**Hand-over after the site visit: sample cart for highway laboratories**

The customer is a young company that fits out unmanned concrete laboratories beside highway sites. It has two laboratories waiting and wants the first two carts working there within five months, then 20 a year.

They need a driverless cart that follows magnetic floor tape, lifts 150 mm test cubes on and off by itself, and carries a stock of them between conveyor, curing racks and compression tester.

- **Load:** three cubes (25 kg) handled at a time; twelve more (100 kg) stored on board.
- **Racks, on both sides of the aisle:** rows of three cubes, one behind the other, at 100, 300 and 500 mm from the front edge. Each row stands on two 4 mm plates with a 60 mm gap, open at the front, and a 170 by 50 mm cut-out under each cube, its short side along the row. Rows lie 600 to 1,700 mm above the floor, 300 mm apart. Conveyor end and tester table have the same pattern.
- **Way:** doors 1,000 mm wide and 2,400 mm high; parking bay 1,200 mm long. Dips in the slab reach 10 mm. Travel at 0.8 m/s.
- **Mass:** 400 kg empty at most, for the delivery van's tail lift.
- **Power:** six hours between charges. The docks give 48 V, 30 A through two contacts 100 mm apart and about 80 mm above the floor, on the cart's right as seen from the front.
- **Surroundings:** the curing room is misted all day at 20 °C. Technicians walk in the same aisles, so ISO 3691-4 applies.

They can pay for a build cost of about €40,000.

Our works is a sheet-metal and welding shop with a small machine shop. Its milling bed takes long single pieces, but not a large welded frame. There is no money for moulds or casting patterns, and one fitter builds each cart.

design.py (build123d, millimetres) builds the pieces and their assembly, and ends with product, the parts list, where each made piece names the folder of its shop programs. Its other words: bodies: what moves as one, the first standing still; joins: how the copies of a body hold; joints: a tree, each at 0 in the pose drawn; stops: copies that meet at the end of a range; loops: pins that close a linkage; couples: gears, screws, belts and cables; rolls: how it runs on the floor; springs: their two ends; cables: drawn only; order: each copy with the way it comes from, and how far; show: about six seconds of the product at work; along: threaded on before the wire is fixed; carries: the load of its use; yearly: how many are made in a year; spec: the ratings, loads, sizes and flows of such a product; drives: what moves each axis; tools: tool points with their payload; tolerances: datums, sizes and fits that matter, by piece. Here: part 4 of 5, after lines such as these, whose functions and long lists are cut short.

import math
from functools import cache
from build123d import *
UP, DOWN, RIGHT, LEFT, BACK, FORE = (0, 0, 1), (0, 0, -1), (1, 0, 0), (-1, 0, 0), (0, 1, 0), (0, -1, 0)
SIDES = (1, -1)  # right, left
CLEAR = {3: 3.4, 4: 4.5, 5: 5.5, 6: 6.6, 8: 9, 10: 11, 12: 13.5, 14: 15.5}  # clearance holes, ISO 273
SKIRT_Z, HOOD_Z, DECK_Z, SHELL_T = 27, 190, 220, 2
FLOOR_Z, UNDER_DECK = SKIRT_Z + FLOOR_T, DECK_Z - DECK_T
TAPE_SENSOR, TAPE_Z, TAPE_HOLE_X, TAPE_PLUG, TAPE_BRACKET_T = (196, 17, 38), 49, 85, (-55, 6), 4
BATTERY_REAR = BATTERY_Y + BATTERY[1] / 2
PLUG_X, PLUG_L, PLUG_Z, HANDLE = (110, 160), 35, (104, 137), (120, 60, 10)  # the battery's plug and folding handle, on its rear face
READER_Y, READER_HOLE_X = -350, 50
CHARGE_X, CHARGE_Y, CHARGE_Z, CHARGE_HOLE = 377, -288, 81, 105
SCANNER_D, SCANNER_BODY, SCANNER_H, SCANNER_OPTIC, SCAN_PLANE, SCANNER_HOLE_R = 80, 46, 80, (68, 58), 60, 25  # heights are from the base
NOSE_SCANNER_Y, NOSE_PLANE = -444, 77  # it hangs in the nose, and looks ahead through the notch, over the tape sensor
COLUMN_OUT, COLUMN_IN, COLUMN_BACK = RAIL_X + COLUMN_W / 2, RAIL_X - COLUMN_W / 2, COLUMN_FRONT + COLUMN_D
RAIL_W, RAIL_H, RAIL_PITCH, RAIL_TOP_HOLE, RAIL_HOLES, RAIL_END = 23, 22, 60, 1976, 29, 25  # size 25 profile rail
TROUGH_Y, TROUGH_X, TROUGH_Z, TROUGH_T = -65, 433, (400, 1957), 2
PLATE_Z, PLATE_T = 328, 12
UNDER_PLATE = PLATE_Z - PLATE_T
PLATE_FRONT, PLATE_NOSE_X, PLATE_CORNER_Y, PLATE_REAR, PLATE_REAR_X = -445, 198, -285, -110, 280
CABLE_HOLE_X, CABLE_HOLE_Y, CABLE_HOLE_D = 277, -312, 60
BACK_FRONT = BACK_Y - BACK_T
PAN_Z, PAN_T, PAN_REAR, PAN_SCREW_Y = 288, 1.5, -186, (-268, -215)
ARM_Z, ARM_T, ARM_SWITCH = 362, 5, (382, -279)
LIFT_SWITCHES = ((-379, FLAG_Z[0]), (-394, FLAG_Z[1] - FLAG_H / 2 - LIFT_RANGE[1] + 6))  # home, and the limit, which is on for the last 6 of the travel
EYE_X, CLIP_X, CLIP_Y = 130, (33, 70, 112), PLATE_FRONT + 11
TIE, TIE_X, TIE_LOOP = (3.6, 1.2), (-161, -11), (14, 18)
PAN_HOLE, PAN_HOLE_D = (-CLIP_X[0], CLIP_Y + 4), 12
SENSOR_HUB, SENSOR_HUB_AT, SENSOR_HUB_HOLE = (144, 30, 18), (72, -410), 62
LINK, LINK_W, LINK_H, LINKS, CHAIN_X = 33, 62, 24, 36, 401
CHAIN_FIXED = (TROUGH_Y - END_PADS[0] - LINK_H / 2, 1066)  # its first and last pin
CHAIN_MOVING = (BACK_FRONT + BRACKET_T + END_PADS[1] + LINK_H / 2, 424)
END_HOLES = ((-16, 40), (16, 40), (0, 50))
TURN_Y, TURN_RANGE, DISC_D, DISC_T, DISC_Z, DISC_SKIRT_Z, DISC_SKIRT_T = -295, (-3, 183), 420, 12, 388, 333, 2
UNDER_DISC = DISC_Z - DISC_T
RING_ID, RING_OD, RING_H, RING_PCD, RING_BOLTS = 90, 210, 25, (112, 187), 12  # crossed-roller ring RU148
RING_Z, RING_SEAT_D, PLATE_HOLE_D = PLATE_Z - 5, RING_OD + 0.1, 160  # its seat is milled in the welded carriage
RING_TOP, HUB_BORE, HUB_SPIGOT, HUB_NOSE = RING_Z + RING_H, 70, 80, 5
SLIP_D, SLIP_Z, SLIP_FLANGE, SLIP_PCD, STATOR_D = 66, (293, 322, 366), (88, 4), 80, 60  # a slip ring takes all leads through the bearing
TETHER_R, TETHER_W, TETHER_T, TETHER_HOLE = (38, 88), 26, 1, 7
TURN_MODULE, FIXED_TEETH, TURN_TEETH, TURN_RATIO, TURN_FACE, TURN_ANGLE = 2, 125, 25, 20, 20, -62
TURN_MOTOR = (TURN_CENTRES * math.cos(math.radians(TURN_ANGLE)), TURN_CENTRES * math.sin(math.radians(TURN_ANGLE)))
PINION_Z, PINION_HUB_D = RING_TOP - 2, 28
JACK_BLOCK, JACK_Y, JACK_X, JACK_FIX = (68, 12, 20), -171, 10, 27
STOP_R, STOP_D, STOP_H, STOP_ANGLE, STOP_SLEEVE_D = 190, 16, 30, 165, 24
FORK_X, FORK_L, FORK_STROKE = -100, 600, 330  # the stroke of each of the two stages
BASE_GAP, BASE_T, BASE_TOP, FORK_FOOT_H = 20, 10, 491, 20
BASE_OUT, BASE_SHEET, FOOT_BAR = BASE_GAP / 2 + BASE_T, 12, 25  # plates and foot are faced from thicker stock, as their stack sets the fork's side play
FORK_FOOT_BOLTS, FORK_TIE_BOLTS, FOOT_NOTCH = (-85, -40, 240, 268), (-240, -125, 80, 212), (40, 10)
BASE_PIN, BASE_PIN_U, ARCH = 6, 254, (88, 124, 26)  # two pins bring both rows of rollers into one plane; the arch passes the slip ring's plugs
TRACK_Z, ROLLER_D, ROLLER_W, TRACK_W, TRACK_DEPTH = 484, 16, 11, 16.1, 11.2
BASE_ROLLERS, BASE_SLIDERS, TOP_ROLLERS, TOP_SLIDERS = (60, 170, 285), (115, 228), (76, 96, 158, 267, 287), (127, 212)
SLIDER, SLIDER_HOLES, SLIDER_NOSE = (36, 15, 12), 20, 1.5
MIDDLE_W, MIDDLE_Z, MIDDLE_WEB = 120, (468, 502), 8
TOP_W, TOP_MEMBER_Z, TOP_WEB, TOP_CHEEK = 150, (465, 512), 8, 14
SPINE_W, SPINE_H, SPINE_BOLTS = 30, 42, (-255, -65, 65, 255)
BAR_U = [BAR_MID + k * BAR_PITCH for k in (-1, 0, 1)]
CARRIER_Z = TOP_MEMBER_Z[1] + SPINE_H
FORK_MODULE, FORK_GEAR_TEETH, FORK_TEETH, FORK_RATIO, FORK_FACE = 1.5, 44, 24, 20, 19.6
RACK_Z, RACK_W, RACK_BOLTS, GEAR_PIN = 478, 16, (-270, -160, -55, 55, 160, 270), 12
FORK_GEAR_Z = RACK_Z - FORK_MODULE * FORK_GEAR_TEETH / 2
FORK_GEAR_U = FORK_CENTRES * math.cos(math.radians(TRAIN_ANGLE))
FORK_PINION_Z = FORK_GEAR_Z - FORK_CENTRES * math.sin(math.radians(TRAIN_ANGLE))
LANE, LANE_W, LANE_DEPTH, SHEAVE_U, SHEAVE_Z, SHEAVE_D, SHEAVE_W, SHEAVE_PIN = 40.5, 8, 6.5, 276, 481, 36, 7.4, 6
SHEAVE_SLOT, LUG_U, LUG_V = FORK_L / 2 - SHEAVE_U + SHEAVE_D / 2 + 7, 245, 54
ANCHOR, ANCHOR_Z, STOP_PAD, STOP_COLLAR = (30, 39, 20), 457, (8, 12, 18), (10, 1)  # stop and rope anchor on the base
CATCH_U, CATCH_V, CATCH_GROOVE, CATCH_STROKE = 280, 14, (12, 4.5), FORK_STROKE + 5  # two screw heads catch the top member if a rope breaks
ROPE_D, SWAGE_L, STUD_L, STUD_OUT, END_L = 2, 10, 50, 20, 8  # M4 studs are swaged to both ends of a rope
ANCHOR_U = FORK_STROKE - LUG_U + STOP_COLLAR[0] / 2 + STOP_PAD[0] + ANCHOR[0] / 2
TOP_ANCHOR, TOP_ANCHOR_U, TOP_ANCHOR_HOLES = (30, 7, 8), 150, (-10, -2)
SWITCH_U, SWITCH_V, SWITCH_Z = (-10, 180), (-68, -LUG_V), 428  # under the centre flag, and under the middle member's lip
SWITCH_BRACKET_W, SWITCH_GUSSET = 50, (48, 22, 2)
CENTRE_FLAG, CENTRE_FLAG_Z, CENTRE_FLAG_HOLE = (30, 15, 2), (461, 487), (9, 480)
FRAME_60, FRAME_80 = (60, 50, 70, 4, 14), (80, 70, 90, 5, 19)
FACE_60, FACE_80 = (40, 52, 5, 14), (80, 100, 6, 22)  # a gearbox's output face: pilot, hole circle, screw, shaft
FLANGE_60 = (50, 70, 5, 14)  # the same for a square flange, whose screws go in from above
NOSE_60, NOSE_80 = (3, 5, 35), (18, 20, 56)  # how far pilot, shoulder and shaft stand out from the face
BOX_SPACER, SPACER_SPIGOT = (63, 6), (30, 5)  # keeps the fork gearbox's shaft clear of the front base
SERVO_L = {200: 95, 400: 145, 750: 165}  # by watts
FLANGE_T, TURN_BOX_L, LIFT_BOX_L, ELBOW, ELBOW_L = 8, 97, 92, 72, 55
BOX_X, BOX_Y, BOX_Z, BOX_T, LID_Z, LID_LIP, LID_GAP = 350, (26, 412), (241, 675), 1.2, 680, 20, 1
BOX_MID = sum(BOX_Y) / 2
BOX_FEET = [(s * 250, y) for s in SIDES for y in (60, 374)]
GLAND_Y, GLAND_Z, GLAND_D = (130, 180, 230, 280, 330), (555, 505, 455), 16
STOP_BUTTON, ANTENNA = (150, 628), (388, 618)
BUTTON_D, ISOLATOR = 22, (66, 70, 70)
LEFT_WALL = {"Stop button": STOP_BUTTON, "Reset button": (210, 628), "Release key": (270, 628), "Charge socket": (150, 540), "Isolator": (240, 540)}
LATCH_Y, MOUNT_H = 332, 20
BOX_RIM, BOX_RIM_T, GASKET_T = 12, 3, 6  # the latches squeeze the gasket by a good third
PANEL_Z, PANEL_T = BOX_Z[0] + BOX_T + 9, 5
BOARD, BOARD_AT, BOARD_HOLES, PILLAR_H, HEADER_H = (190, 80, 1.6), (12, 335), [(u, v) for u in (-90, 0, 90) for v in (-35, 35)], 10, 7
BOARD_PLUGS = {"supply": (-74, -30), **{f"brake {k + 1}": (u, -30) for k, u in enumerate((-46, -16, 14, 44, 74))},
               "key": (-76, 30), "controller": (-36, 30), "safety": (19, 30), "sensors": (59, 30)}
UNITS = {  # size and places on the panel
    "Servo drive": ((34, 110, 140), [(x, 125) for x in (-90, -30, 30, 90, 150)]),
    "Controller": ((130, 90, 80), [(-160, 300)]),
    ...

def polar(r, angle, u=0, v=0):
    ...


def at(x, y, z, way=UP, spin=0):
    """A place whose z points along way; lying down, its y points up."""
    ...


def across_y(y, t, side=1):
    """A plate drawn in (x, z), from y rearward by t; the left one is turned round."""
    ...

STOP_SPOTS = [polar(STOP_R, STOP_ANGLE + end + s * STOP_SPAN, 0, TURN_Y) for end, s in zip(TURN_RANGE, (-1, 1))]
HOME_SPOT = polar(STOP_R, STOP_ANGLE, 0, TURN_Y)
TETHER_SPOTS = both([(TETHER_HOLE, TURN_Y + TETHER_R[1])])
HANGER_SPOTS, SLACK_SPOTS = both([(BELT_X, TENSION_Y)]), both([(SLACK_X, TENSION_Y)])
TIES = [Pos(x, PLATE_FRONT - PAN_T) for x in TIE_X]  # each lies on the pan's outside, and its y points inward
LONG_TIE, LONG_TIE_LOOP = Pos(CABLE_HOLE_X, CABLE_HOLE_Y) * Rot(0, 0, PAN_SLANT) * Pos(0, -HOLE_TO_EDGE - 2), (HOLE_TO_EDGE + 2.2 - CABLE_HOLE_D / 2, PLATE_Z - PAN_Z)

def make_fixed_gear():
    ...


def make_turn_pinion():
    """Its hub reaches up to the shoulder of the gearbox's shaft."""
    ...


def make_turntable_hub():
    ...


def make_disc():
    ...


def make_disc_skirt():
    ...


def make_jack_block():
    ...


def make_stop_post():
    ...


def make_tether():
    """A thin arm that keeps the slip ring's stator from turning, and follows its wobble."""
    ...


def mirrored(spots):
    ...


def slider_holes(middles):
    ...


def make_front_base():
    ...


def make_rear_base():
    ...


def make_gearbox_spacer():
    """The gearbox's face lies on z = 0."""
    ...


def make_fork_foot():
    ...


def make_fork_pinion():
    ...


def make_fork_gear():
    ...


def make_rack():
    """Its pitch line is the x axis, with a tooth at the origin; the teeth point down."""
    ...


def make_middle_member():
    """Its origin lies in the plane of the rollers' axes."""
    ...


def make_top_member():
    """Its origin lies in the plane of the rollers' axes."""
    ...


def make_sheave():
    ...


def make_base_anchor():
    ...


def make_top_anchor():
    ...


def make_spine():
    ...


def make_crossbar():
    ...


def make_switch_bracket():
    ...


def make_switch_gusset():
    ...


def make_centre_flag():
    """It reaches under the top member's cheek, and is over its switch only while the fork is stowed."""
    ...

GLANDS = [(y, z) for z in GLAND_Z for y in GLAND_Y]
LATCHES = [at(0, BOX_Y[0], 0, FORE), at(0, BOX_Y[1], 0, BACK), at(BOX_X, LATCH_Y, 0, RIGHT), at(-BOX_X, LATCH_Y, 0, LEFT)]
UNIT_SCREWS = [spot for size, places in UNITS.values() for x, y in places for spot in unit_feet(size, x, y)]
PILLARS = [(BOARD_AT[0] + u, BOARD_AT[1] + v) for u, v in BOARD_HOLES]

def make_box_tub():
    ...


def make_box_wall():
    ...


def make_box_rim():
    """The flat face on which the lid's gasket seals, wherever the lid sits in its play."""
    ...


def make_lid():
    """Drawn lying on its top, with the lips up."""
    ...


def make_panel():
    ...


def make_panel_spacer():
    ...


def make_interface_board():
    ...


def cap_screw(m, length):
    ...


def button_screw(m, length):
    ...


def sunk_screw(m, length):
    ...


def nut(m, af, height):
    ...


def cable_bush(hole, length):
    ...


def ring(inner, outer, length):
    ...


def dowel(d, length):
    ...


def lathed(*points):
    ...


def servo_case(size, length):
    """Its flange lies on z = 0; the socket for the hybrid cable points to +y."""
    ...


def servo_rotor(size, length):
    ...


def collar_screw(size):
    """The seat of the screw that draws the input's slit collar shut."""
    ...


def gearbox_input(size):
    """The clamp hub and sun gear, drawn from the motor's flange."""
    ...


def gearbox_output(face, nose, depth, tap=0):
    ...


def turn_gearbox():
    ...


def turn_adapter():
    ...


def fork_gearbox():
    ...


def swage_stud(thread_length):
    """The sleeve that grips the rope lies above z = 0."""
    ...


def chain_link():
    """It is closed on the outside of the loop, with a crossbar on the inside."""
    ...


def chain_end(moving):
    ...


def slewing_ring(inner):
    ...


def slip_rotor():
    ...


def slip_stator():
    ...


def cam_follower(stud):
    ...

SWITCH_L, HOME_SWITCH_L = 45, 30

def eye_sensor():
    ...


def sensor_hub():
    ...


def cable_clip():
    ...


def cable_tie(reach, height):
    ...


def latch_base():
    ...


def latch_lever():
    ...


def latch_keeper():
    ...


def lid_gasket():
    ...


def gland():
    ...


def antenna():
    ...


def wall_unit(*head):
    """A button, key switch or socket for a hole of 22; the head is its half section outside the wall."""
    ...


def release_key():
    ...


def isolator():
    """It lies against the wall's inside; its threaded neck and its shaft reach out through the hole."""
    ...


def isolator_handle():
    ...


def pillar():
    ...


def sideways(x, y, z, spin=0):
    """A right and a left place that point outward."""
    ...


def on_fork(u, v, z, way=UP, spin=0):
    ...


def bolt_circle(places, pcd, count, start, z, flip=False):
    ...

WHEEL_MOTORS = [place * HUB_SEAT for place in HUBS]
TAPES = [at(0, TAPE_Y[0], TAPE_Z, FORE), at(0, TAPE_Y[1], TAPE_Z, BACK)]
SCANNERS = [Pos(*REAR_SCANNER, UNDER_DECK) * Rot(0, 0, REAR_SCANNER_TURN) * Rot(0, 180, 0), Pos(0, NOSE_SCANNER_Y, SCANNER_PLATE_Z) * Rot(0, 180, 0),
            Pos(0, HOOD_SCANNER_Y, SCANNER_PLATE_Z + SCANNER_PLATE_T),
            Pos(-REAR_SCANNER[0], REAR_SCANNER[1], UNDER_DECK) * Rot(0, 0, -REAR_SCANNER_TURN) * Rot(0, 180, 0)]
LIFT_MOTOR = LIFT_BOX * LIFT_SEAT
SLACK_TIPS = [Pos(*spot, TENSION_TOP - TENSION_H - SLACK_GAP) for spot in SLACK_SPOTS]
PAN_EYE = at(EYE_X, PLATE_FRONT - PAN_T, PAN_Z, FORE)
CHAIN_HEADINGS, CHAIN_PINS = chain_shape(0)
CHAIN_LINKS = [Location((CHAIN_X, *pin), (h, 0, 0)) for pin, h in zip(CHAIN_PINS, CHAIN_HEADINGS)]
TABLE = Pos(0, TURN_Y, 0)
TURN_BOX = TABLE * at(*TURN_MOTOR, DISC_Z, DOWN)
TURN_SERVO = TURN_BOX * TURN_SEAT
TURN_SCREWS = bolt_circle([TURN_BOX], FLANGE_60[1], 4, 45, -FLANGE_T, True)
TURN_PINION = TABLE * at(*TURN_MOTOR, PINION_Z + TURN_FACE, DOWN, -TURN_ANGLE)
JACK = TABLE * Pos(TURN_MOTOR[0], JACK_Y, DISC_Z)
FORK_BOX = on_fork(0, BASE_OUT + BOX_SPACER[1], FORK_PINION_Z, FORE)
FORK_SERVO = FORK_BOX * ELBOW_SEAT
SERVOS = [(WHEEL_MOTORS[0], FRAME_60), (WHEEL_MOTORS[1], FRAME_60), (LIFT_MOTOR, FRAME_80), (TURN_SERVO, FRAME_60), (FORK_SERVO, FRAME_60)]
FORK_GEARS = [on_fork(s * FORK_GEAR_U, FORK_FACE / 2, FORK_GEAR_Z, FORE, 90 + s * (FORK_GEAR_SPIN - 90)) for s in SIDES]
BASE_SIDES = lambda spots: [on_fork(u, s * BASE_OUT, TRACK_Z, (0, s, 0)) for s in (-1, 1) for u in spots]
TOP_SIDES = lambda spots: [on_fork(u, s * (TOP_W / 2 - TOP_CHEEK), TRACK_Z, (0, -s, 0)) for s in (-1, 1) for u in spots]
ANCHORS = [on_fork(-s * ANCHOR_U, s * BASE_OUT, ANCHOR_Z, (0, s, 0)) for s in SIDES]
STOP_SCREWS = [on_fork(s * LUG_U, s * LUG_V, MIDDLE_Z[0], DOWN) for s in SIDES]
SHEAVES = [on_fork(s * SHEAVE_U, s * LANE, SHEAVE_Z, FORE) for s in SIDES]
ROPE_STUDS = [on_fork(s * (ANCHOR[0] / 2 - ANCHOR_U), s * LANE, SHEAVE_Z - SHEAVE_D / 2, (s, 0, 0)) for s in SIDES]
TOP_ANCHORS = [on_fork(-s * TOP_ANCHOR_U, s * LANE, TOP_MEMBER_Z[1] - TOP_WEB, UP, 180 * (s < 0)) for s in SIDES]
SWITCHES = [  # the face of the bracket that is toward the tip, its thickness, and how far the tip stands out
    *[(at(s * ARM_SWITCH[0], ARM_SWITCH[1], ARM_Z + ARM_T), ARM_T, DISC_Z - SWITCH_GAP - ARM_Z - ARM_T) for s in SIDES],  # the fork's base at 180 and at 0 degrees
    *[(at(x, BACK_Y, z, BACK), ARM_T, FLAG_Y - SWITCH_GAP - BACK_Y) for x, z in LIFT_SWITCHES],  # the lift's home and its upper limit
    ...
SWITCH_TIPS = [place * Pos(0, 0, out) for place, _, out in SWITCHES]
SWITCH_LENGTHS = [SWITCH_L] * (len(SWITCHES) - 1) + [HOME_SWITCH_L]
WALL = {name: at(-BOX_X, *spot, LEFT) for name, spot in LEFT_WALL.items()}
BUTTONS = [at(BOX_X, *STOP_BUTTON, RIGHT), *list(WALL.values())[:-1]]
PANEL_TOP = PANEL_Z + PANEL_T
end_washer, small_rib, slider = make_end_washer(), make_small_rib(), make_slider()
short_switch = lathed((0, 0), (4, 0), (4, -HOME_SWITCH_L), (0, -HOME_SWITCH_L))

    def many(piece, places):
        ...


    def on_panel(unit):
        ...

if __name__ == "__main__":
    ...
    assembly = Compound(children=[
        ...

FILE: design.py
        Pos(*PAN_HOLE, PAN_Z + PAN_T) * cable_bush(PAN_HOLE_D, 4),  # Pan grommet-1
        *many(button_screw(4, 10), [place for y in PAN_SCREW_Y for place in sideways(COLUMN_OUT + PAN_T, y, PLATE_Z - PLATE_T / 2)]),  # Pan screw
        PAN_EYE * eye_sensor(),  # Eye sensor-1
        *many(button_screw(3, 6), [PAN_EYE * at(0, z, -PAN_T, DOWN) for z in (10, 24)]),  # Eye screw
        Pos(*SENSOR_HUB_AT, PAN_Z + PAN_T) * sensor_hub(),  # Sensor hub-1
        *many(button_screw(4, 8), [Pos(*SENSOR_HUB_AT) * at(s * SENSOR_HUB_HOLE, 0, PAN_Z, DOWN) for s in SIDES]),  # Sensor hub screw
        *many(cable_clip(), [Pos(x, CLIP_Y, PAN_Z) for x in CLIP_X]),  # Cable clip
        *many(cable_tie(*TIE_LOOP), [place * Pos(0, 0, PAN_Z) for place in TIES]),  # Cable tie
        LONG_TIE * Pos(0, 0, PAN_Z) * cable_tie(*LONG_TIE_LOOP),  # Long cable tie-1
        *many(lathed((0, 0), (4, 0), (4, -SWITCH_L), (0, -SWITCH_L)), SWITCH_TIPS[:-1]),  # Proximity switch
        SWITCH_TIPS[-1] * short_switch,  # Home switch-1
        *many(nut(8, 13, 4), [place * Pos(0, 0, z) for place, t, _ in SWITCHES for z in (0, -t - 4)]),  # Switch nut
        Location((CHAIN_X, *CHAIN_FIXED), (90, 0, 0)) * chain_end(False),  # Fixed chain end-1
        *many(chain_link(), CHAIN_LINKS),  # Chain link
        Location((CHAIN_X, *CHAIN_MOVING), (270, 0, 0)) * chain_end(True),  # Moving chain end-1
        *many(button_screw(4, 6), [at(CHAIN_X + u, TROUGH_Y + TROUGH_T, CHAIN_FIXED[1] - v, BACK) for u, v in END_HOLES]),  # Fixed end screw
        *many(cap_screw(4, 12), [at(CHAIN_X + u, BACK_FRONT, CHAIN_MOVING[1] - v, FORE) for u, v in END_HOLES]),  # Moving end screw

        TABLE * Pos(0, 0, RING_Z) * slewing_ring(False),  # Outer ring-1
        TABLE * Pos(0, 0, RING_Z) * slewing_ring(True),  # Inner ring-1
        TABLE * at(0, 0, PINION_Z, UP, TURN_ANGLE) * make_fixed_gear(),  # Fixed gear-1
        *many(cap_screw(8, 50), bolt_circle([TABLE], RING_PCD[1], RING_BOLTS, 15, UNDER_PLATE, True)),  # Outer ring bolt
        TABLE * Pos(0, 0, RING_TOP) * make_turntable_hub(),  # Turntable hub-1
        *many(cap_screw(8, 55), bolt_circle([TABLE], RING_PCD[0], RING_BOLTS, 15, RING_Z + 8.6, True)),  # Inner ring bolt
        TABLE * slip_rotor(),  # Slip rotor-1
        TABLE * slip_stator(),  # Slip stator-1
        *many(cap_screw(4, 12), bolt_circle([TABLE], SLIP_PCD, 3, 30, RING_TOP - HUB_NOSE - SLIP_FLANGE[1], True)),  # Slip ring screw
        TABLE * Pos(0, 0, UNDER_PLATE - TETHER_T) * make_tether(),  # Tether-1
        *many(button_screw(4, 6), [at(*spot, UNDER_PLATE - TETHER_T, DOWN) for spot in [*TETHER_SPOTS, (0, TURN_Y + TETHER_R[0])]]),  # Tether screw
        TABLE * Pos(0, 0, UNDER_DISC) * make_disc(),  # Disc-1
        TABLE * Pos(0, 0, DISC_SKIRT_Z) * make_disc_skirt(),  # Disc skirt-1
        *many(make_stop_post(), [*[Pos(*spot, PLATE_Z) for spot in STOP_SPOTS], at(*HOME_SPOT, UNDER_DISC, DOWN)]),  # Stop post
        *many(cap_screw(8, 40), [*[Pos(*spot, PLATE_Z + STOP_H) for spot in STOP_SPOTS], at(*HOME_SPOT, UNDER_DISC - STOP_H, DOWN)]),  # Stop bolt
        at(*HOME_SPOT, UNDER_DISC, DOWN) * ring(STOP_D - 0.5, STOP_SLEEVE_D, STOP_H),  # Stop sleeve-1
        TURN_BOX * turn_gearbox(),  # Turn gearbox-1
        TURN_BOX * turn_adapter(),  # Turn adapter-1
        TURN_BOX * Rot(0, 0, -TURN_ANGLE) * gearbox_output(FLANGE_60, NOSE_60, TURN_BOX_L - 37, 5),  # Turn output-1
        TURN_SERVO * gearbox_input(FRAME_60),  # Turn input-1
        *many(cap_screw(5, 16), TURN_SCREWS),  # Turn gearbox screw
        TURN_SERVO * servo_case(FRAME_60, SERVO_L[200]),  # Turn motor-1
        TURN_SERVO * servo_rotor(FRAME_60, SERVO_L[200]),  # Turn rotor-1
        *many(cap_screw(4, 16), bolt_circle([TURN_SERVO], FRAME_60[2], 4, 45, -FLANGE_T, True)),  # Turn motor screw
        TURN_PINION * make_turn_pinion(),  # Turn pinion-1
        TURN_PINION * Pos(0, 0, TURN_FACE) * ring(5.3, 20, 1.5),  # Pinion washer-1
        TURN_PINION * Pos(0, 0, TURN_FACE + 1.5) * cap_screw(5, 20),  # Pinion screw-1
        JACK * make_jack_block(),  # Jack block-1
        *many(button_screw(5, 30), [JACK * at(s * JACK_FIX, 0, -DISC_T, DOWN) for s in SIDES]),  # Jack block screw
        *many(cap_screw(5, 25), [TABLE * at(TURN_MOTOR[0] + s * JACK_X, TURN_MOTOR[1] - 30 - 25, DISC_Z + JACK_BLOCK[2] / 2, FORE) for s in SIDES]),  # Jack screw

        on_fork(0, -BASE_GAP / 2, 0, FORE) * make_front_base(),  # Front base-1
        on_fork(0, BASE_OUT, 0, FORE) * make_rear_base(),  # Rear base-1
        on_fork(0, BASE_GAP / 2, DISC_Z, FORE) * make_fork_foot(),  # Fork foot-1
        *many(cap_screw(6, 40), [on_fork(u, BASE_OUT, DISC_Z + FORK_FOOT_H / 2, BACK) for u in FORK_TIE_BOLTS]),  # Tie bolt
        *many(dowel(BASE_PIN, 2 * BASE_OUT), [on_fork(s * BASE_PIN_U, BASE_OUT, DISC_Z + FORK_FOOT_H / 2, FORE) for s in SIDES]),  # Base pin
        *many(button_screw(8, 30), [on_fork(u, 0, UNDER_DISC, DOWN) for u in FORK_FOOT_BOLTS]),  # Fork bolt
        FORK_BOX * fork_gearbox(),  # Fork gearbox-1
        FORK_BOX * make_gearbox_spacer(),  # Gearbox spacer-1
        FORK_BOX * Rot(0, 0, 90) * gearbox_output(FACE_60, NOSE_60, ELBOW + 10),  # Fork output-1
        FORK_SERVO * gearbox_input(FRAME_60),  # Fork input-1
        *many(sunk_screw(5, 25), bolt_circle([FORK_BOX], FACE_60[1], 4, 45, BOX_SPACER[1] + BASE_T)),  # Fork gearbox screw
        FORK_SERVO * servo_case(FRAME_60, SERVO_L[200]),  # Fork motor-1
        FORK_SERVO * servo_rotor(FRAME_60, SERVO_L[200]),  # Fork rotor-1

        *many(cap_screw(4, 16), bolt_circle([FORK_SERVO], FRAME_60[2], 4, 45, -FLANGE_T, True)),  # Fork motor screw
        *many(cap_screw(4, 12), [place * collar_screw(size) for place, size in SERVOS]),  # Collar screw
        on_fork(0, FORK_FACE / 2, FORK_PINION_Z, FORE, 90) * make_fork_pinion(),  # Fork pinion-1
        *many(make_fork_gear(), FORK_GEARS),  # Fork gear
        *many(ring(GEAR_PIN + 0.05, GEAR_PIN + 2, 15), [place * Pos(0, 0, (FORK_FACE - 15) / 2) for place in FORK_GEARS]),  # Gear bush
        *many(dowel(GEAR_PIN, 2 * BASE_OUT), [on_fork(s * FORK_GEAR_U, BASE_OUT, FORK_GEAR_Z, FORE) for s in SIDES]),  # Gear pin
        *many(cam_follower(9), BASE_SIDES(mirrored(BASE_ROLLERS))),  # Base roller
        *many(slider, BASE_SIDES(mirrored(BASE_SLIDERS)) + TOP_SIDES(mirrored(TOP_SLIDERS))),  # Slider
        *many(cap_screw(4, 16), [place * Pos(0, 0, SLIDER[2] - 5) for place in BASE_SIDES(slider_holes(BASE_SLIDERS)) + TOP_SIDES(slider_holes(TOP_SLIDERS))]),  # Slider screw
        *many(make_base_anchor(), ANCHORS),  # Base anchor
        *many(cap_screw(5, 40), [place * Pos(s * 8, -3, ANCHOR[1] - 6) for place in ANCHORS for s in SIDES]),  # Anchor screw
        *many(Box(*STOP_PAD), [on_fork(s * ((ANCHOR[0] + STOP_PAD[0]) / 2 - ANCHOR_U), s * (LUG_V - 1), ANCHOR_Z + 1) for s in SIDES]),  # Stop pad
        *many(swage_stud(STUD_L), [place * Pos(0, 0, STUD_OUT - SWAGE_L) for place in ROPE_STUDS]),  # Rope stud
        *many(nut(4, 7, 3.2), [place * Pos(0, 0, z) for place in ROPE_STUDS for z in (0, -ANCHOR[0] - 3.2)]),  # Rope nut
        *many(make_switch_bracket(), [on_fork(u, -BASE_OUT, SWITCH_Z) for u in SWITCH_U]),  # Switch bracket
        *many(make_switch_gusset(), [on_fork(u + SWITCH_BRACKET_W / 2 - SWITCH_GUSSET[2], -BASE_OUT - 2, SWITCH_Z - 2, RIGHT, 180) for u in SWITCH_U]),  # Switch gusset
        *many(button_screw(4, 10), [on_fork(u + s * 7, -BASE_OUT - 2, SWITCH_Z - 16, FORE) for u in SWITCH_U for s in SIDES]),  # Switch bracket screw
        on_fork(0, 0, TRACK_Z) * make_middle_member(),  # Middle member-1
        on_fork(0, 0, RACK_Z) * make_rack(),  # Rack-1
        *many(sunk_screw(5, 16), [on_fork(u, 0, MIDDLE_Z[1]) for u in RACK_BOLTS]),  # Rack screw
        *many(ring(CLEAR[6], *STOP_COLLAR), STOP_SCREWS),  # Stop collar
        *many(cap_screw(6, 8), [place * Pos(0, 0, STOP_COLLAR[1]) for place in STOP_SCREWS]),  # Stop screw
        *many(cap_screw(6, 8), [on_fork(s * CATCH_U, s * CATCH_V, MIDDLE_Z[1]) for s in SIDES]),  # Catch screw
        *many(make_sheave(), SHEAVES),  # Sheave
        *many(dowel(SHEAVE_PIN, 16), [place * Pos(0, 0, -8) for place in SHEAVES]),  # Sheave pin
        on_fork(0, 0, TRACK_Z) * make_top_member(),  # Top member-1
        *many(cam_follower(16), TOP_SIDES(mirrored(TOP_ROLLERS))),  # Top roller
        *many(nut(6, 10, 3), [place * at(0, 0, 6 - TOP_CHEEK, DOWN) for place in TOP_SIDES(mirrored(TOP_ROLLERS))]),  # Roller nut
        on_fork(SWITCH_U[0], -TOP_W / 2, 0) * make_centre_flag(),  # Centre flag-1
        *many(button_screw(3, 8), [on_fork(SWITCH_U[0] + s * CENTRE_FLAG_HOLE[0], -TOP_W / 2 - CENTRE_FLAG[2], CENTRE_FLAG_HOLE[1], FORE) for s in SIDES]),  # Flag screw
        *many(make_top_anchor(), TOP_ANCHORS),  # Top anchor
        *many(swage_stud(END_L), [place * at(TOP_ANCHOR[0] / 2, 0, -TOP_ANCHOR[2] / 2, RIGHT) for place in TOP_ANCHORS]),  # Rope end
        *many(sunk_screw(3, 12), [place * Pos(u, 0, TOP_WEB) for place in TOP_ANCHORS for u in TOP_ANCHOR_HOLES]),  # Top anchor screw
        on_fork(0, 0, TOP_MEMBER_Z[1]) * make_spine(),  # Spine-1
        *many(cap_screw(6, 40), [on_fork(u, 0, CARRIER_Z - 9.5) for u in SPINE_BOLTS]),  # Spine screw
        *many(make_crossbar(), [on_fork(u, 0, CARRIER_Z) for u in BAR_U]),  # Crossbar
        *many(sunk_screw(4, 20), [on_fork(u, 0, CARRIER_Z) for u in BAR_U]),  # Crossbar screw

        *many(lathed((0, -20), (4, -20), (4, 0), (15, 0), (15, MOUNT_H), (4, MOUNT_H), (4, 10), (0, 10)), [Pos(*spot, DECK_Z) for spot in BOX_FEET]),  # Box mount
        *many(ring(8.7, 14, 1), [Pos(*spot, DECK_Z + MOUNT_H) for spot in BOX_FEET]),  # Box seal
        Pos() * make_box_tub(),  # Box tub-1
        *many(make_box_wall(), [across_y(y, BOX_T) for y in (BOX_Y[0], BOX_Y[1] - BOX_T)]),  # Box wall
        Pos(0, 0, BOX_Z[1] - BOX_RIM_T) * make_box_rim(),  # Box rim-1
        *many(make_panel_spacer(), [Pos(*spot, BOX_Z[0] + BOX_T) for spot in BOX_FEET]),  # Panel spacer
        Pos(0, 0, PANEL_Z) * make_panel(),  # Panel-1
        *many(cap_screw(8, 25), [Pos(*spot, PANEL_TOP) for spot in BOX_FEET]),  # Box bolt
        *on_panel("Servo drive"),  # Servo drive
        *on_panel("Controller"),  # Controller
        *on_panel("Safety relay"),  # Safety relay
        *on_panel("Converter"),  # Converter
        *on_panel("Contactor"),  # Contactor
        *on_panel("Precharge"),  # Precharge
        *on_panel("Tilt switch"),  # Tilt switch
        *on_panel("Main fuse"),  # Main fuse
        *on_panel("Branch fuses"),  # Branch fuses
        *on_panel("Control fuse"),  # Control fuse
        *on_panel("Minus bar"),  # Minus bar
        *on_panel("Radio"),  # Radio
        *on_panel("Heater"),  # Heater
        *many(cap_screw(4, 8), [Pos(*spot, PANEL_TOP + 3) for spot in UNIT_SCREWS]),  # Unit screw
        *many(pillar(), [Pos(*spot, PANEL_TOP) for spot in PILLARS]),  # Pillar
        Pos(*BOARD_AT, PANEL_TOP + PILLAR_H) * make_interface_board(),  # Interface board-1
        *many(button_screw(3, 6), [Pos(*spot, PANEL_TOP + PILLAR_H + BOARD[2]) for spot in PILLARS]),  # Board screw
        *many(gland(), [at(BOX_X, *spot, RIGHT) for spot in GLANDS]),  # Gland
        *many(nut(GLAND_D, 19, 3), [at(BOX_X - BOX_T, *spot, LEFT) for spot in GLANDS]),  # Gland nut
        *many(wall_unit((14, 18), (10, 18), (10, 30), (16, 30), (16, 40), (12, 45), (0, 46)), BUTTONS[:2]),  # Stop button
        WALL["Reset button"] * wall_unit((14, 12), (11, 12), (11, 14), (0, 14)),  # Reset button-1
        WALL["Release key"] * release_key(),  # Release key-1
        WALL["Charge socket"] * wall_unit((14, 8), (15, 8), (15, 22), (0, 22)),  # Charge socket-1
        WALL["Isolator"] * isolator(),  # Isolator-1
        WALL["Isolator"] * isolator_handle(),  # Isolator handle-1
        *many(nut(BUTTON_D, 27, 5), [place * at(0, 0, -BOX_T, DOWN) for place in BUTTONS] + [WALL["Isolator"]]),  # Button nut
        at(BOX_X, *ANTENNA, RIGHT) * antenna(),  # Antenna-1
        at(BOX_X - BOX_T, *ANTENNA, LEFT) * nut(6, 10, 3),  # Antenna nut-1
        Pos(0, BOX_MID, LID_Z) * Rot(180, 0, 0) * make_lid(),  # Lid-1
        Pos(0, BOX_MID, LID_Z - BOX_T - GASKET_T) * lid_gasket(),  # Lid gasket-1
        *many(latch_keeper(), LATCHES),  # Latch keeper
        *many(latch_base(), LATCHES),  # Latch base
        *many(latch_lever(), LATCHES),  # Latch lever
    ])


# ---------------------------------------------------------------- harness

def way(d, body, *spots):
    """A cable's points along straight runs between the spots, with a bend at each; a spot's fourth number is the radius there."""
    radii = [spot[3] if len(spot) > 3 else 4.5 * d for spot in spots]
    spots = [Vector(*spot[:3]) for spot in spots]
    runs = [b - a for a, b in zip(spots, spots[1:])]
    points = [(spots[0], runs[0])]
    for k, (a, b) in enumerate(zip(runs, runs[1:]), 1):
        room = min(a.length * (0.97 if k == 1 else 0.49), b.length * (0.97 if k == len(runs) - 1 else 0.49))
        back = min(radii[k] * math.tan(math.radians(a.get_angle(b) / 2)), room)
        points += [(spots[k] - a.normalized() * back, a), (spots[k] + b.normalized() * back, b)]
    return [[body, [round(v, 1) for v in spot], [round(v, 3) for v in run.normalized()]] for spot, run in points + [(spots[-1], runs[-1])]]


def cable(d, *ways, finish="black rubber"):
    return {"d": d, "finish": finish, "through": [point for points in ways for point in points]}


def terminal(unit, k=0, u=0, v=0):
    (_, _, h), places = UNITS[unit]
    return (places[k][0] + u, places[k][1] + v, PANEL_TOP + h + 8)


def board_terminal(plug):
    u, v = BOARD_PLUGS[plug]
    return (BOARD_AT[0] + u, BOARD_AT[1] + v, PANEL_TOP + PILLAR_H + BOARD[2] + HEADER_H)


def socket(place, size, watts):
    return tuple((place * Pos(0, size[0] / 2 + 9, 13 - SERVO_L[watts])).position)


def jumper(d, a, b, z):
    return cable(d, way(d, "chassis", a, (*a[:2], z), (*b[:2], z), b))


def out_of_box(start, row, column):
    """From a terminal through its gland, and over into the hanging loop."""
    y, z = GLAND_Y[column], GLAND_Z[row]
    inside = [(*start[:2], z), (245, y, z)] if start[0] < 180 else [(*start[:2], start[2] + 40), (start[0], y, z - 70), (start[0], y, z)]
    return [start, *inside, (410 - 2 * row, y, z, 40), (442 - 13 * row, y - 8, z - 150 + 35 * row, 250)]


def to_chassis(d, start, row, column, x, y, *rest):
    """Down through the slot in the deck, at x and y."""
    box = out_of_box(start, row, column)
    return way(d, "chassis", *box, (box[-1][0] - 8, (box[-1][1] + y) / 2, 310, 90), (x, y, 262), *rest)


def to_mast(d, start, row, column, x, y, *rest):
    """In a slack loop to the foot of the trough, at x and y."""
    box = out_of_box(start, row, column)
    return way(d, "chassis", *box, (box[-1][0] - 4, box[-1][1] - 45, 280 + 14 * row, 90), (x, y, 274 + 14 * row, 70), *rest)


def to_carriage(d, start, row, column, x):
    """Up the trough's face and through the cable chain."""
    middles = [polar(LINK / 2, heading, *pin) for pin, heading in zip(CHAIN_PINS, CHAIN_HEADINGS)]
    links = [[f"link {k + 1}", [x, *(round(v, 1) for v in middles[k])], [0, *(round(v, 3) for v in polar(1, CHAIN_HEADINGS[k]))]] for k in range(1, LINKS, 2)]
    return to_mast(d, start, row, column, x, CHAIN_FIXED[0], (x, *CHAIN_FIXED)) + links


def into_pan(d, x, v, *rest):
    """From the chain through the bracket's window, across the carriage and down its hole."""
    y, z = CHAIN_MOVING[0], PLATE_Z + 9
    return way(d, "carriage", (x, y, CHAIN_MOVING[1] - 20), (x, y, z), (x, -242 + v, z), (320, CABLE_HOLE_Y + v, z + 8), (235, CABLE_HOLE_Y + v, PAN_Z + 12), *rest)


def from_switch(k, *rest, body="carriage"):
    return way(4, body, tuple((SWITCH_TIPS[k] * Pos(0, 0, -SWITCH_LENGTHS[k])).position), *rest)


def to_wall(d, start, name):
    """From a terminal to the back of a unit in the box's left wall."""
    y, z = LEFT_WALL[name]
    return cable(d, way(d, "chassis", start, (*start[:2], z - 60), (-250, y, z - 60), (-250, y, z), (45 - BOX_X, y, z)))


def hub_port(k):
    """The last two spots of a lead that plugs into the sensor hub's rear side."""
    x, y, z = SENSOR_HUB_AT[0] - 54 + 12 * k, SENSOR_HUB_AT[1] + SENSOR_HUB[1] / 2, PAN_Z + 11
    return [(x, y + 28, z), (x, y, z)]


LOW, PAN_RUN, BORE_TOP = UNDER_DECK - 26, PAN_Z + 12, DISC_Z + 14  # heights of the runs under the deck, in the pan and on the disc
HUB_PLUG = (SENSOR_HUB_AT[0] + SENSOR_HUB[0] / 2, SENSOR_HUB_AT[1], PAN_RUN)
WHEEL_SOCKETS = [socket(place, FRAME_60, 400) for place in WHEEL_MOTORS]
LIFT_SOCKET, TURN_SOCKET, FORK_SOCKET = socket(LIFT_MOTOR, FRAME_80, 750), socket(TURN_SERVO, FRAME_60, 200), socket(FORK_SERVO, FRAME_60, 200)
TOP_LOOP = [(415, -48, 1780), (415, -48, 1815), (384, -8, 1895), (448, -8, 1895), (448, -8, 1959), (385, 20, 1959)]
ISOLATOR_TERMINALS = [(40 - BOX_X, LEFT_WALL["Isolator"][0] + s * 18, LEFT_WALL["Isolator"][1] - ISOLATOR[2] / 2) for s in SIDES]
TAPE_PLUGS = [tuple((place * Pos(*TAPE_PLUG, -12)).position) for place in TAPES]
SLACK_RUN = PAN_Z + 5
DRIVE_LEADS = (4, 4, 5, 3, 3)  # 2.5, 4 and 1.5 mm2


def scanner_plug(k, u=0, reach=30):
    """The last two spots of a lead that plugs into a scanner's back."""
    return [tuple((SCANNERS[k] * Pos(u, SCANNER_D / 2 + out, SCANNER_BODY / 2)).position) for out in (reach, 0)]


def to_wheel(k, column, x, y, lane):
    end = WHEEL_SOCKETS[k]
    points = to_chassis(8, terminal("Servo drive", k, 0, -30), 2, column, x, y, (x, y, LOW), (lane, y, LOW), (end[0], end[1] + 90, LOW), (*end[:2], LOW), end)
    points[-1][0] = ("right", "left")[k] + " arm"
    return cable(8, points)


def to_charger(k, start, column, y):
    x, stud, lane = 366 + 22 * k, CHARGE_Y - 50 + 100 * k, 62 + 16 * k
    return cable(8, to_chassis(8, start, 1, column, x, y, (x, y, LOW), (lane, y, LOW), (lane, 110, LOW), (lane, -20, 150), (lane, stud, 150), (160, stud, 170),
          (CHARGE_X - 10, stud, 170), (CHARGE_X - 10, stud, CHARGE_Z + 4)))


def to_stator(v):
    return [(120, TURN_Y + v, PAN_RUN), (math.sqrt(STATOR_D ** 2 / 4 - v ** 2), TURN_Y + v, PAN_RUN)]


def to_battery(start, column, y, lane, plug_y):
    """Through the wing and the web, with a slack loop before the plug."""
    z = FLOOR_Z + sum(PLUG_Z) / 2
    return cable(8, to_chassis(8, start, 2, column, 366, y, (366, y, lane[1]), (lane[0], 285, lane[1]), (lane[0], 345, lane[1]), (lane[0] - 40, 395, lane[1] - 20),
          (270, 335, z), (235, 350, z), (235, plug_y, z), (PLUG_X[1], plug_y, z)))


def fork_switch_leads(k, u, port):
    """From the switch to the slip ring, and from the slip ring to the sensor hub."""
    x, y = FORK_X + SWITCH_U[k], TURN_Y + SWITCH_V[k]
    on_disc = from_switch(4 + k, (x, y, DISC_Z + 6), (4 * u, TURN_Y - 52, DISC_Z + 12), (u, TURN_Y - 25, BORE_TOP), (u, TURN_Y - 25, SLIP_Z[2]), body="turntable")
    in_pan = way(4, "carriage", (u, TURN_Y - math.sqrt(STATOR_D ** 2 / 4 - u ** 2), PAN_RUN), (u, TURN_Y - 50, PAN_RUN), *hub_port(port))
    return [cable(4, run, finish="light grey plastic") for run in (on_disc, in_pan)]


def fork_rope(s):
    """A stainless rope 7 x 19 from the base, round a sheave on the middle member, to the top member."""
    r = SHEAVE_D / 2
    spot = lambda body, u, z, du, dz: [body, [FORK_X + s * u, TURN_Y + s * LANE, z], [s * du, 0, dz]]
    return cable(ROPE_D, [
        spot("turntable", ANCHOR[0] / 2 + STUD_OUT - ANCHOR_U, SHEAVE_Z - r, 1, 0), spot("middle", SHEAVE_U, SHEAVE_Z - r, 1, 0), spot("middle", SHEAVE_U + r, SHEAVE_Z, 0, 1),
        spot("middle", SHEAVE_U, SHEAVE_Z + r, -1, 0), spot("top", TOP_ANCHOR[0] / 2 + SWAGE_L - TOP_ANCHOR_U, TOP_MEMBER_Z[1] - TOP_WEB - TOP_ANCHOR[2] / 2, -1, 0)], finish="steel")


# Supply rails
#   48 V, 54 A with every motor at its rating, 66 A for a second when both wheels start: battery with its own fuse, 10 mm2 leads, isolator,
#     main fuse 63 A, contactor 1, and the block of branch fuses. Each drive has its own plus lead from there, and its own return to the minus bar:
#     15 A and 2.5 mm2 for each wheel, 30 A and 4 mm2 for the lift, 10 A and 1.5 mm2 for turntable and fork.
#     The precharge unit fills the drives' links before contactor 1 closes. The lift runs only while the vehicle stands.
#   Charging, 30 A: the strips are dead until the controller closes contactor 2 at the dock; it feeds the battery through the main fuse.
#     A hand charger of 8 A at the charge socket feeds the converter, and the battery through the control fuse, even when the battery has cut out.
#   24 V, 10 A: control fuse 10 A and converter; controller, safety relay, radio, heater, scanners and the interface board.
#     The board's brake supply passes a delayed contact of the safety relay; its sensor supply stays on.
# Motors; each has a brake and a multi-turn absolute encoder, and one hybrid cable carries phases, encoder and brake
#   right and left wheel, 400 W, 11 A, 33 A peak, 1.5 mm2: servo drives 1 and 2; brakes on the board's channels 1 and 2
#   lift, 750 W, 20 A, 60 A peak, 2.5 mm2: servo drive 3, set to 30 A to spare the belts; brake on the board's channel 3; cable up the trough
#   turntable and fork, 200 W, 6 A, 18 A peak, 0.75 mm2: servo drives 4 and 5; brakes on channels 4 and 5; cables through the chain and the slip ring
#   While the fork is off its centre switch, the safety relay selects the drives' second current limits: 600 N for the fork, and for the lift 1500 N up and none down.
#   The carriage only hangs on the belts. If 280 N of its weight land on anything, the hanger springs draw the tension blocks down and the slack switches open:
#     380 N m at the fork's tip, where the casters start to lift at 510. With the fork out, and over the last 150 above its buffers, it sinks at 40 mm/s, and so stops within the lost motion.
# Sensors
#   tag reader and front tape sensor in a row, and the rear tape sensor: the controller's two CAN ports
#   seven proximity switches, two slack switches and the eye: the sensor hub in the pan, its trunk cable through the chain to the board, and on to the controller;
#     the board passes the lift's limit, the fork's centre and both slack switches to the safety relay
#   four scanners: two channels each to the safety relay, which chooses their fields; the nose scanner's pass through the hood scanner's second socket,
#     and the rear left scanner's through that of the rear right one
#     nose, 77 above the floor, 120 degrees: the way ahead; hood, 202, 195 degrees: the front corners, and all that carriage and fork sweep; rear, 150, 260 degrees each: tail and both flanks
# Stops; the safety relay has a pair of inputs for each scanner and each stop button, and one for the tilt switch
#   Each stop is of category 1: the drives brake under power, the brakes close, and only then is the torque taken off, on two channels at each drive.
#   On the way, a scanner holds drives 1 and 2 while its field is taken. The cart turns on the spot either way, as its tail swings into a watched flank.
#   At a station the standstill fields are chosen, which reach 1200 beyond the fork's sweep or up to the rack; anything in them holds drives 3, 4 and 5.
#   An open slack switch holds the lift, and lets it only creep up.
#   A stop button, the tilt switch, the lift's limit or the release key also drops contactor 1, whose mirror contact is watched, until the reset button is pressed.
#   The release key opens the two wheel brakes alone, so that the cart can be pushed.
# But for the drives' supply, leads of 6 and less inside the box have two cores or more; every lead ends in a keyed plug that is left undrawn
CABLES = [
    to_battery(ISOLATOR_TERMINALS[0], 3, 243, (358, 174), BATTERY_REAR + 25),
    to_battery(terminal("Minus bar", 0, 8, 20), 2, 217, (346, 152), BATTERY_REAR + 11),
    to_wheel(0, 1, 378, 203, 165),
    to_wheel(1, 4, 378, 265, WHEEL_SOCKETS[1][0]),
    to_charger(0, terminal("Minus bar", 0, -8, 20), 4, 267),
    to_charger(1, terminal("Contactor", 1, -12, 12), 3, 262),
    cable(5, to_chassis(5, terminal("Controller", 0, -40, -20), 0, 2, 390, 248, (390, 248, LOW + 9), (15, 248, LOW + 9), (15, 110, LOW), (15, -20, 130), (0, -150, 90), (0, READER_Y + 15, 90),
          (0, READER_Y + 15, FLOOR_Z + 30))),
    cable(5, way(5, "chassis", (-15, READER_Y, FLOOR_Z + 30), (-15, READER_Y, 85), (TAPE_PLUGS[0][0], READER_Y - 40, 85), (TAPE_PLUGS[0][0], -435, TAPE_PLUGS[0][2]), TAPE_PLUGS[0])),
    cable(5, to_chassis(5, terminal("Controller", 0, -20, 20), 0, 3, 383, 275, (383, 275, 178), (305, 275, 178), (305, 325, 178), (240, 390, 178), (184, 390, 178), (184, 452, 160),
          (184, 452, TAPE_PLUGS[1][2]), (130, 420, TAPE_PLUGS[1][2]), (TAPE_PLUGS[1][0], 420, TAPE_PLUGS[1][2]), TAPE_PLUGS[1])),
    cable(6, to_chassis(6, terminal("Safety relay", 0, 14, 30), 1, 2, 388, 232, (388, 232, LOW + 6), (40, 232, LOW + 6), (40, 110, LOW), (40, -60, 160), (12, -110, 160), *scanner_plug(2, 12))),
    cable(5, way(5, "chassis", *scanner_plug(2, -12)[::-1], (-65, -158, 160), (-65, -315, 150), (-65, -360, NOSE_PLANE + SCAN_PLANE - SCANNER_BODY / 2), *scanner_plug(1, 0, 44))),
    cable(6, to_chassis(6, terminal("Safety relay", 0, 0, 30), 0, 4, 378, 222, (378, 222, LOW - 18), (320, 222, LOW - 18), (320, 310, LOW - 18), *scanner_plug(3, 12))),
    cable(5, way(5, "chassis", *scanner_plug(3, -12)[::-1], (230, 415, 180), (-230, 415, 180), *scanner_plug(0))),  # over the battery
    cable(10, to_mast(10, terminal("Servo drive", 2, 0, -30), 2, 0, 415, -48, (415, -48, 1000)),
          way(10, "chassis", *TOP_LOOP, (LIFT_SOCKET[0], 270, 1975), (LIFT_SOCKET[0], 270, LIFT_SOCKET[2]), LIFT_SOCKET)),
    cable(16, way(10, "chassis", *TOP_LOOP)[6:9], finish="#1f4fc0 plastic"),  # spiral wrap
    cable(7, to_carriage(7, terminal("Servo drive", 3, 0, -30), 1, 0, 388), into_pan(7, 388, 10, *to_stator(8))),
    cable(7, way(7, "turntable", (0, TURN_Y - 27, SLIP_Z[2]), (0, TURN_Y - 27, BORE_TOP + 6), (5, TURN_SOCKET[1], BORE_TOP + 6), (5, *TURN_SOCKET[1:]), TURN_SOCKET)),
    cable(7, to_carriage(7, terminal("Servo drive", 4, 0, -30), 1, 1, 396), into_pan(7, 396, 2, *to_stator(-8))),
    cable(7, way(7, "turntable", (0, TURN_Y + 27, SLIP_Z[2]), (0, TURN_Y + 27, FORK_SOCKET[2]), (92, TURN_Y + 40, FORK_SOCKET[2]), (92, TURN_Y + 168, FORK_SOCKET[2]),
          (FORK_SOCKET[0], TURN_Y + 168, FORK_SOCKET[2]), FORK_SOCKET)),
    cable(8, to_carriage(8, board_terminal("sensors"), 0, 0, 405), into_pan(8, 405, -8, (170, *HUB_PLUG[1:]), HUB_PLUG)),
    cable(6, to_carriage(6, (215, 130, PANEL_TOP), 0, 1, 413),  # bonds the carriage
          way(6, "carriage", (413, CHAIN_MOVING[0], 400), (413, CHAIN_MOVING[0], 340), (413, -235, 340), (342.5, -235, 355), (342.5, BACK_FRONT - 6, 355))),
    cable(4, from_switch(0, (*ARM_SWITCH, 312), (ARM_SWITCH[0], -317, 312), (350, -337, 350), (305, -328, 342), (240, -328, PAN_RUN), *hub_port(7))),
    cable(4, from_switch(1, (-ARM_SWITCH[0], ARM_SWITCH[1], PAN_RUN), (-ARM_SWITCH[0], -176, PAN_RUN), (-335, -176, PAN_RUN), (-335, -255, PAN_RUN), (-200, -345, PAN_RUN), *hub_port(0))),
    *[cable(4, from_switch(2 + k, (x, -194, z), (x, -194, z - 45), (x, -174, 390), (x, -174, PAN_RUN + 7 - 12 * k), (10 * k - 325, -174, PAN_RUN + 7 - 12 * k),
          (10 * k - 325, -250, PAN_RUN), (-200, 8 * k - 335, PAN_RUN), (-100, 8 * k - 348, PAN_RUN), *hub_port(1 + 5 * k))) for k, (x, z) in enumerate(LIFT_SWITCHES)],
    cable(4, from_switch(6, (*HOME_SPOT, PAN_Z + PAN_T + 2.5, 13), (-130, -300, PAN_Z + PAN_T + 2.5), (-60, -335, PAN_RUN - 6), *hub_port(2))),
    *[cable(4, way(4, "carriage", tuple((tip * Pos(0, 0, -HOME_SWITCH_L)).position), (*spot, PAN_Z - 5, 13), (spot[0], -150, PAN_Z - 5), (spot[0], PAN_REAR + 6, SLACK_RUN), (spot[0], PAN_REAR - 40, SLACK_RUN),
          (hub_port(9 - k)[0][0], PAN_REAR - 40, SLACK_RUN), *hub_port(9 - k))) for k, (tip, spot) in enumerate(zip(SLACK_TIPS, SLACK_SPOTS))],
    *fork_switch_leads(0, -10, 3),
    *fork_switch_leads(1, 10, 4),
    cable(3, way(3, "carriage", (EYE_X, PLATE_FRONT - 8, PAN_Z + 3), (EYE_X, PLATE_FRONT - 8, 258), (EYE_X + 16, CLIP_Y, 258), (EYE_X + 16, CLIP_Y, PAN_Z - 10),
          (-CLIP_X[0], CLIP_Y, PAN_Z - 10), (-CLIP_X[0], CLIP_Y + 8, PAN_Z + 22), (-CLIP_X[0], -355, PAN_RUN), (hub_port(5)[0][0], -355, PAN_RUN), hub_port(5)[1])),
    fork_rope(1),
    fork_rope(-1),
    cable(8, way(8, "chassis", ISOLATOR_TERMINALS[1], (*ISOLATOR_TERMINALS[1][:2], 400), (*terminal("Main fuse", 0, 0, -20)[:2], 400), terminal("Main fuse", 0, 0, -20))),
    jumper(8, terminal("Main fuse", 0, 0, 20), terminal("Contactor", 0, 12, -12), 385),
    jumper(8, terminal("Contactor", 0, 12, 12), terminal("Contactor", 1, 12, 12), 395),
    jumper(8, terminal("Contactor", 0, -12, -12), terminal("Branch fuses", 0, 12, 32), 375),
    *[jumper(d, terminal("Branch fuses", 0, -12, 32 - 16 * k), terminal("Servo drive", k, 0, 14), 448 - 5 * k) for k, d in enumerate(DRIVE_LEADS)],
    *[jumper(d, terminal("Minus bar", 0, 6 * k - 12, -22), terminal("Servo drive", k, 0, 44), 440) for k, d in enumerate(DRIVE_LEADS)],
    jumper(4, terminal("Contactor", 1, 12, -12), terminal("Control fuse", 0, 0, 15), 372),
    jumper(4, terminal("Control fuse", 0, 0, -15), terminal("Converter", 0, 8, 30), 420),
    jumper(4, terminal("Minus bar", 0, -8, 0), terminal("Converter", 0, -8, 42), 412),
    jumper(5, terminal("Converter", 0, 0, -20), terminal("Safety relay", 0, 0, -20), 410),
    jumper(5, terminal("Converter", 0, 0, 10), board_terminal("supply"), 405),
    jumper(5, terminal("Safety relay", 0, 0, 40), board_terminal("safety"), 425),
    jumper(4, terminal("Safety relay", 0, 14, -40), terminal("Servo drive", 0, -8, 2), 435),  # torque off, and the second current limit
    *[jumper(4, terminal("Servo drive", k, 8, 2), terminal("Servo drive", k + 1, -8, 2), 425) for k in range(4)],
    jumper(4, terminal("Safety relay", 0, -14, 40), terminal("Tilt switch"), 400),
    jumper(4, terminal("Safety relay", 0, 14, 10), terminal("Precharge", 0, 0, 20), 470),
    *[jumper(4, terminal("Precharge", 0, s * 8, -20), terminal("Contactor", 0, s * 12, 0), 365) for s in SIDES],
    *[to_wall(4, terminal("Safety relay", 0, -14, v), name) for name, v in (("Stop button", -20), ("Reset button", 0), ("Release key", 20))],
    to_wall(4, board_terminal("key"), "Release key"),
    to_wall(6, terminal("Converter", 0, 8, 42), "Charge socket"),
    jumper(4, terminal("Controller", 0, 35, 30), terminal("Contactor", 1, -12, -12), 382),
    jumper(5, terminal("Converter", 0, -8, -40), terminal("Controller", 0, 40, -20), 415),
    jumper(5, terminal("Converter", 0, 8, -40), terminal("Heater"), 420),
    jumper(5, terminal("Controller", 0, -50, 20), terminal("Safety relay", 0, 0, -10), 410),
    jumper(5, terminal("Controller", 0, 20, -20), terminal("Servo drive", 0, 0, -10), 445),
    *[jumper(4, terminal("Servo drive", k, 8, -12), terminal("Servo drive", k + 1, -8, -12), 425) for k in range(4)],  # CAN
    *[jumper(4, board_terminal(f"brake {k + 1}"), terminal("Servo drive", k, 0, -44), 435) for k in range(5)],  # brakes
    jumper(6, terminal("Controller", 0, 50, 20), board_terminal("controller"), 390),
    jumper(5, terminal("Controller", 0, 20, 20), terminal("Radio", 0, -15, 0), 400),
    jumper(4, terminal("Safety relay", 0, 0, 10), terminal("Contactor", 0, 0, 12), 480),  # coil and mirror contact
    cable(4, way(4, "chassis", terminal("Safety relay", 0, 0, -30), (*terminal("Safety relay", 0, 0, -30)[:2], STOP_BUTTON[1]), (260, *STOP_BUTTON), (BOX_X - 45, *STOP_BUTTON))),
    cable(3, way(3, "chassis", terminal("Radio", 0, 15, 0), (*terminal("Radio", 0, 15, 0)[:2], ANTENNA[1]), (300, *ANTENNA), (BOX_X - 9, *ANTENNA))),
]

# ---------------------------------------------------------------- pieces

S235, C45, AL, AL_SHEET, INOX = "mild steel S235", "steel C45", "aluminium 6061-T6", "aluminium 5052-H32", "stainless steel 304"
GREY, BLACK = "#46484f paint", "#1b1c1e paint"

MADE = {  # material, finish, and how many of each
    (S235, GREY): {
        "Floor plate": 1, "Web": 2, "Cross wall": 1, "Wing": 4, "Nose wing": 2, "Nose wall": 1, "Scanner plate": 1, "Caster plate": 4, "Pivot lug": 4, "Skirt lug": 8, "Charge wall": 1,
        "Axle pad": 2, "Battery lug": 2, "Rail strip": 1, "Left rail strip": 1, "Gear guard": 1, "Deck": 1, "Buffer post": 2,
        "Skirt": 1, "Hood": 1, "Rear cover": 1, "Cover bracket": 1, "Tape bracket": 1, "Roller bracket": 2,
        "Swing plate": 2, "Pivot boss": 2, "Spring seat": 2, "Spring spigot": 4,
        "Column foot": 2, "Right column": 1, "Left column": 1, "Column cap": 2, "Top plate": 1, "Upright foot": 4, "Upright": 4, "Shelf beam": 8, "Shelf leaf": 8, "Leaf gusset": 32,
        "Home flag": 1, "Limit flag": 1, "Trough": 1, "Jack lug": 1,
        "Motor plate": 1, "Motor base": 1, "Small rib": 4, "Carriage plate": 1, "Back plate": 2, "Belt plate": 2, "Large rib": 2, "Chain bracket": 1, "Switch arm": 2,
        "Limit tab": 1, "Pan": 1},
    (S235, "zinc steel"): {"Stop post": 3, "Tension block": 2, "Hanger sleeve": 2, "Idler spacer": 2, "Base anchor": 2, "Top anchor": 2},
    (S235, BLACK): {"Centre flag": 1},
    ("spring steel", "zinc steel"): {"Hanger spring": 2},
    (C45, "nickel"): {"Fixed gear": 1, "Turn pinion": 1, "Fork pinion": 1, "Fork gear": 2, "Rack": 1},
    (INOX, INOX): {"Pivot pin": 2, "Spring": 2, "Idler axle": 2, "Top shaft": 1, "End washer": 5, "Switch bracket": 2, "Switch gusset": 2, "Tether": 1, "Box tub": 1, "Box wall": 2, "Box rim": 1, "Lid": 1},
    (AL, AL): {"Bearing pad": 2, "Turntable hub": 1, "Jack block": 1, "Gearbox spacer": 1, "Panel spacer": 4},
    (AL, GREY): {"Wheel hub": 2, "Disc": 1, "Spine": 1, "Crossbar": 3},
    (AL, "black anodised"): {"Front base": 1, "Rear base": 1, "Fork foot": 1, "Top member": 1, "Guide plate": 2},
    ("aluminium 7075-T6", "black anodised"): {"Middle member": 1},
    (AL, "anodised aluminium"): {"Belt clamp": 2, "Clamp plate": 4},
    (AL_SHEET, GREY): {"Disc skirt": 1},
    (AL_SHEET, AL_SHEET): {"Panel": 1},
    ("acetal (POM)", "white plastic"): {"Slider": 16},
    ("phosphor bronze", "phosphor bronze"): {"Sheave": 2},
    ("FR4", "green plastic"): {"Interface board": 1},
}

# Screws in pieces that turn, slide or shake are set with medium thread lock.
STANDARD = {
    "Skirt screw": (6, "ISO4762 M5x8"), "Cover screw": (4, "ISO7380 M5x8"), "Caster screw": (16, "ISO4762 M8x12"), "Battery screw": (4, "ISO4762 M6x10"),
    "Tape bracket screw": (2, "ISO4762 M4x8"), "Tape sensor screw": (4, "ISO4762 M4x16"), "Reader screw": (2, "ISO4762 M4x8"), "Charge screw": (2, "ISO4762 M5x16"),
    "Scanner screw": (4, "ISO10642 M5x16"), "Roller bracket screw": (4, "ISO4762 M8x20"), "Pivot screw": (2, "ISO4762 M8x20"), "Spring bolt": (2, "ISO4017 M10x180"),
    "Spring nut": (2, "ISO7040 M10"), "Hub screw": (12, "ISO4762 M6x20"), "Wheel motor screw": (8, "ISO4762 M4x16"), "Wheel screw": (12, "ISO4762 M6x25"),
    "Column bolt": (12, "ISO4762 M10x25"), "Upright bolt": (4, "ISO4762 M8x16"), "Trough screw": (4, "ISO7380 M4x6"), "Rail screw": (2 * RAIL_HOLES, "ISO4762 M6x25"),
    "Pillow washer": (4, "ISO7089 M14"), "Pillow bolt": (4, "ISO4762 M14x40"), "Shaft screw": (2, "ISO4762 M8x20"), "Pulley screw": (1, "ISO4762 M8x25"),
    "Pulley set screw": (1, "ISO4026 M6x12"), "Mount bolt": (4, "ISO4762 M8x25"), "Lift gearbox screw": (4, "ISO4762 M6x20"), "Lift motor screw": (4, "ISO4762 M5x20"),
    "Axle bolt": (2, "ISO4762 M10x25"), "Idler screw": (2, "ISO4762 M8x16"),
    "Block screw": (16, "ISO4762 M6x18"), "Bumper screw": (2, "ISO4762 M5x16"), "Clamp screw": (8, "ISO7380 M5x30"),
    "Tension nut": (8, "ISO4032 M6"), "Pan screw": (4, "ISO7380 M4x10"), "Eye screw": (2, "ISO7380 M3x6"),
    "Sensor hub screw": (2, "ISO7380 M4x8"), "Switch nut": (2 * len(SWITCHES), "ISO4035 M8x1"), "Fixed end screw": (3, "ISO7380 M4x6"), "Moving end screw": (3, "ISO4762 M4x12"),
    "Outer ring bolt": (RING_BOLTS, "ISO4762 M8x50"), "Inner ring bolt": (RING_BOLTS, "ISO4762 M8x55"), "Stop bolt": (3, "ISO4762 M8x40"), "Turn gearbox screw": (4, "ISO4762 M5x16"),
    "Turn motor screw": (4, "ISO4762 M4x16"), "Pinion screw": (1, "ISO4762 M5x20"), "Jack block screw": (2, "ISO7380 M5x30"), "Jack screw": (2, "ISO4762 M5x25"),
    "Tie bolt": (4, "ISO4762 M6x40"), "Fork bolt": (4, "ISO7380 M8x30"), "Fork gearbox screw": (4, "ISO10642 M5x25"), "Fork motor screw": (4, "ISO4762 M4x16"),
    "Gear pin": (2, "ISO2338 12x40"), "Slider screw": (32, "ISO4762 M4x16"), "Anchor screw": (4, "ISO4762 M5x40"), "Switch bracket screw": (4, "ISO7380 M4x10"),
    "Rack screw": (6, "ISO10642 M5x16"), "Stop screw": (2, "ISO4762 M6x8"), "Sheave pin": (2, "ISO2338 6x16"), "Roller nut": (20, "ISO4035 M6"),
    "Top anchor screw": (4, "ISO10642 M3x12"), "Spine screw": (4, "ISO4762 M6x40"), "Crossbar screw": (3, "ISO10642 M4x20"), "Rope nut": (4, "ISO4032 M4"),
    "Box bolt": (4, "ISO4762 M8x25"), "Unit screw": (len(UNIT_SCREWS), "ISO4762 M4x8"), "Board screw": (len(PILLARS), "ISO7380 M3x6"), "Gland": (len(GLANDS), "GLAND M16"),
    "Collar screw": (len(SERVOS), "ISO4762 M4x12"), "Block cap screw": (16, "ISO4762 M3x20"), "Antenna nut": (1, "ISO4035 M6"),
    "Column washer": (12, "ISO7089 M10"), "Slot washer": (4, "ISO7089 M8"), "Cover pin": (2, "ISO2338 4x12"), "Front scanner screw": (4, "ISO7380 M5x12"),
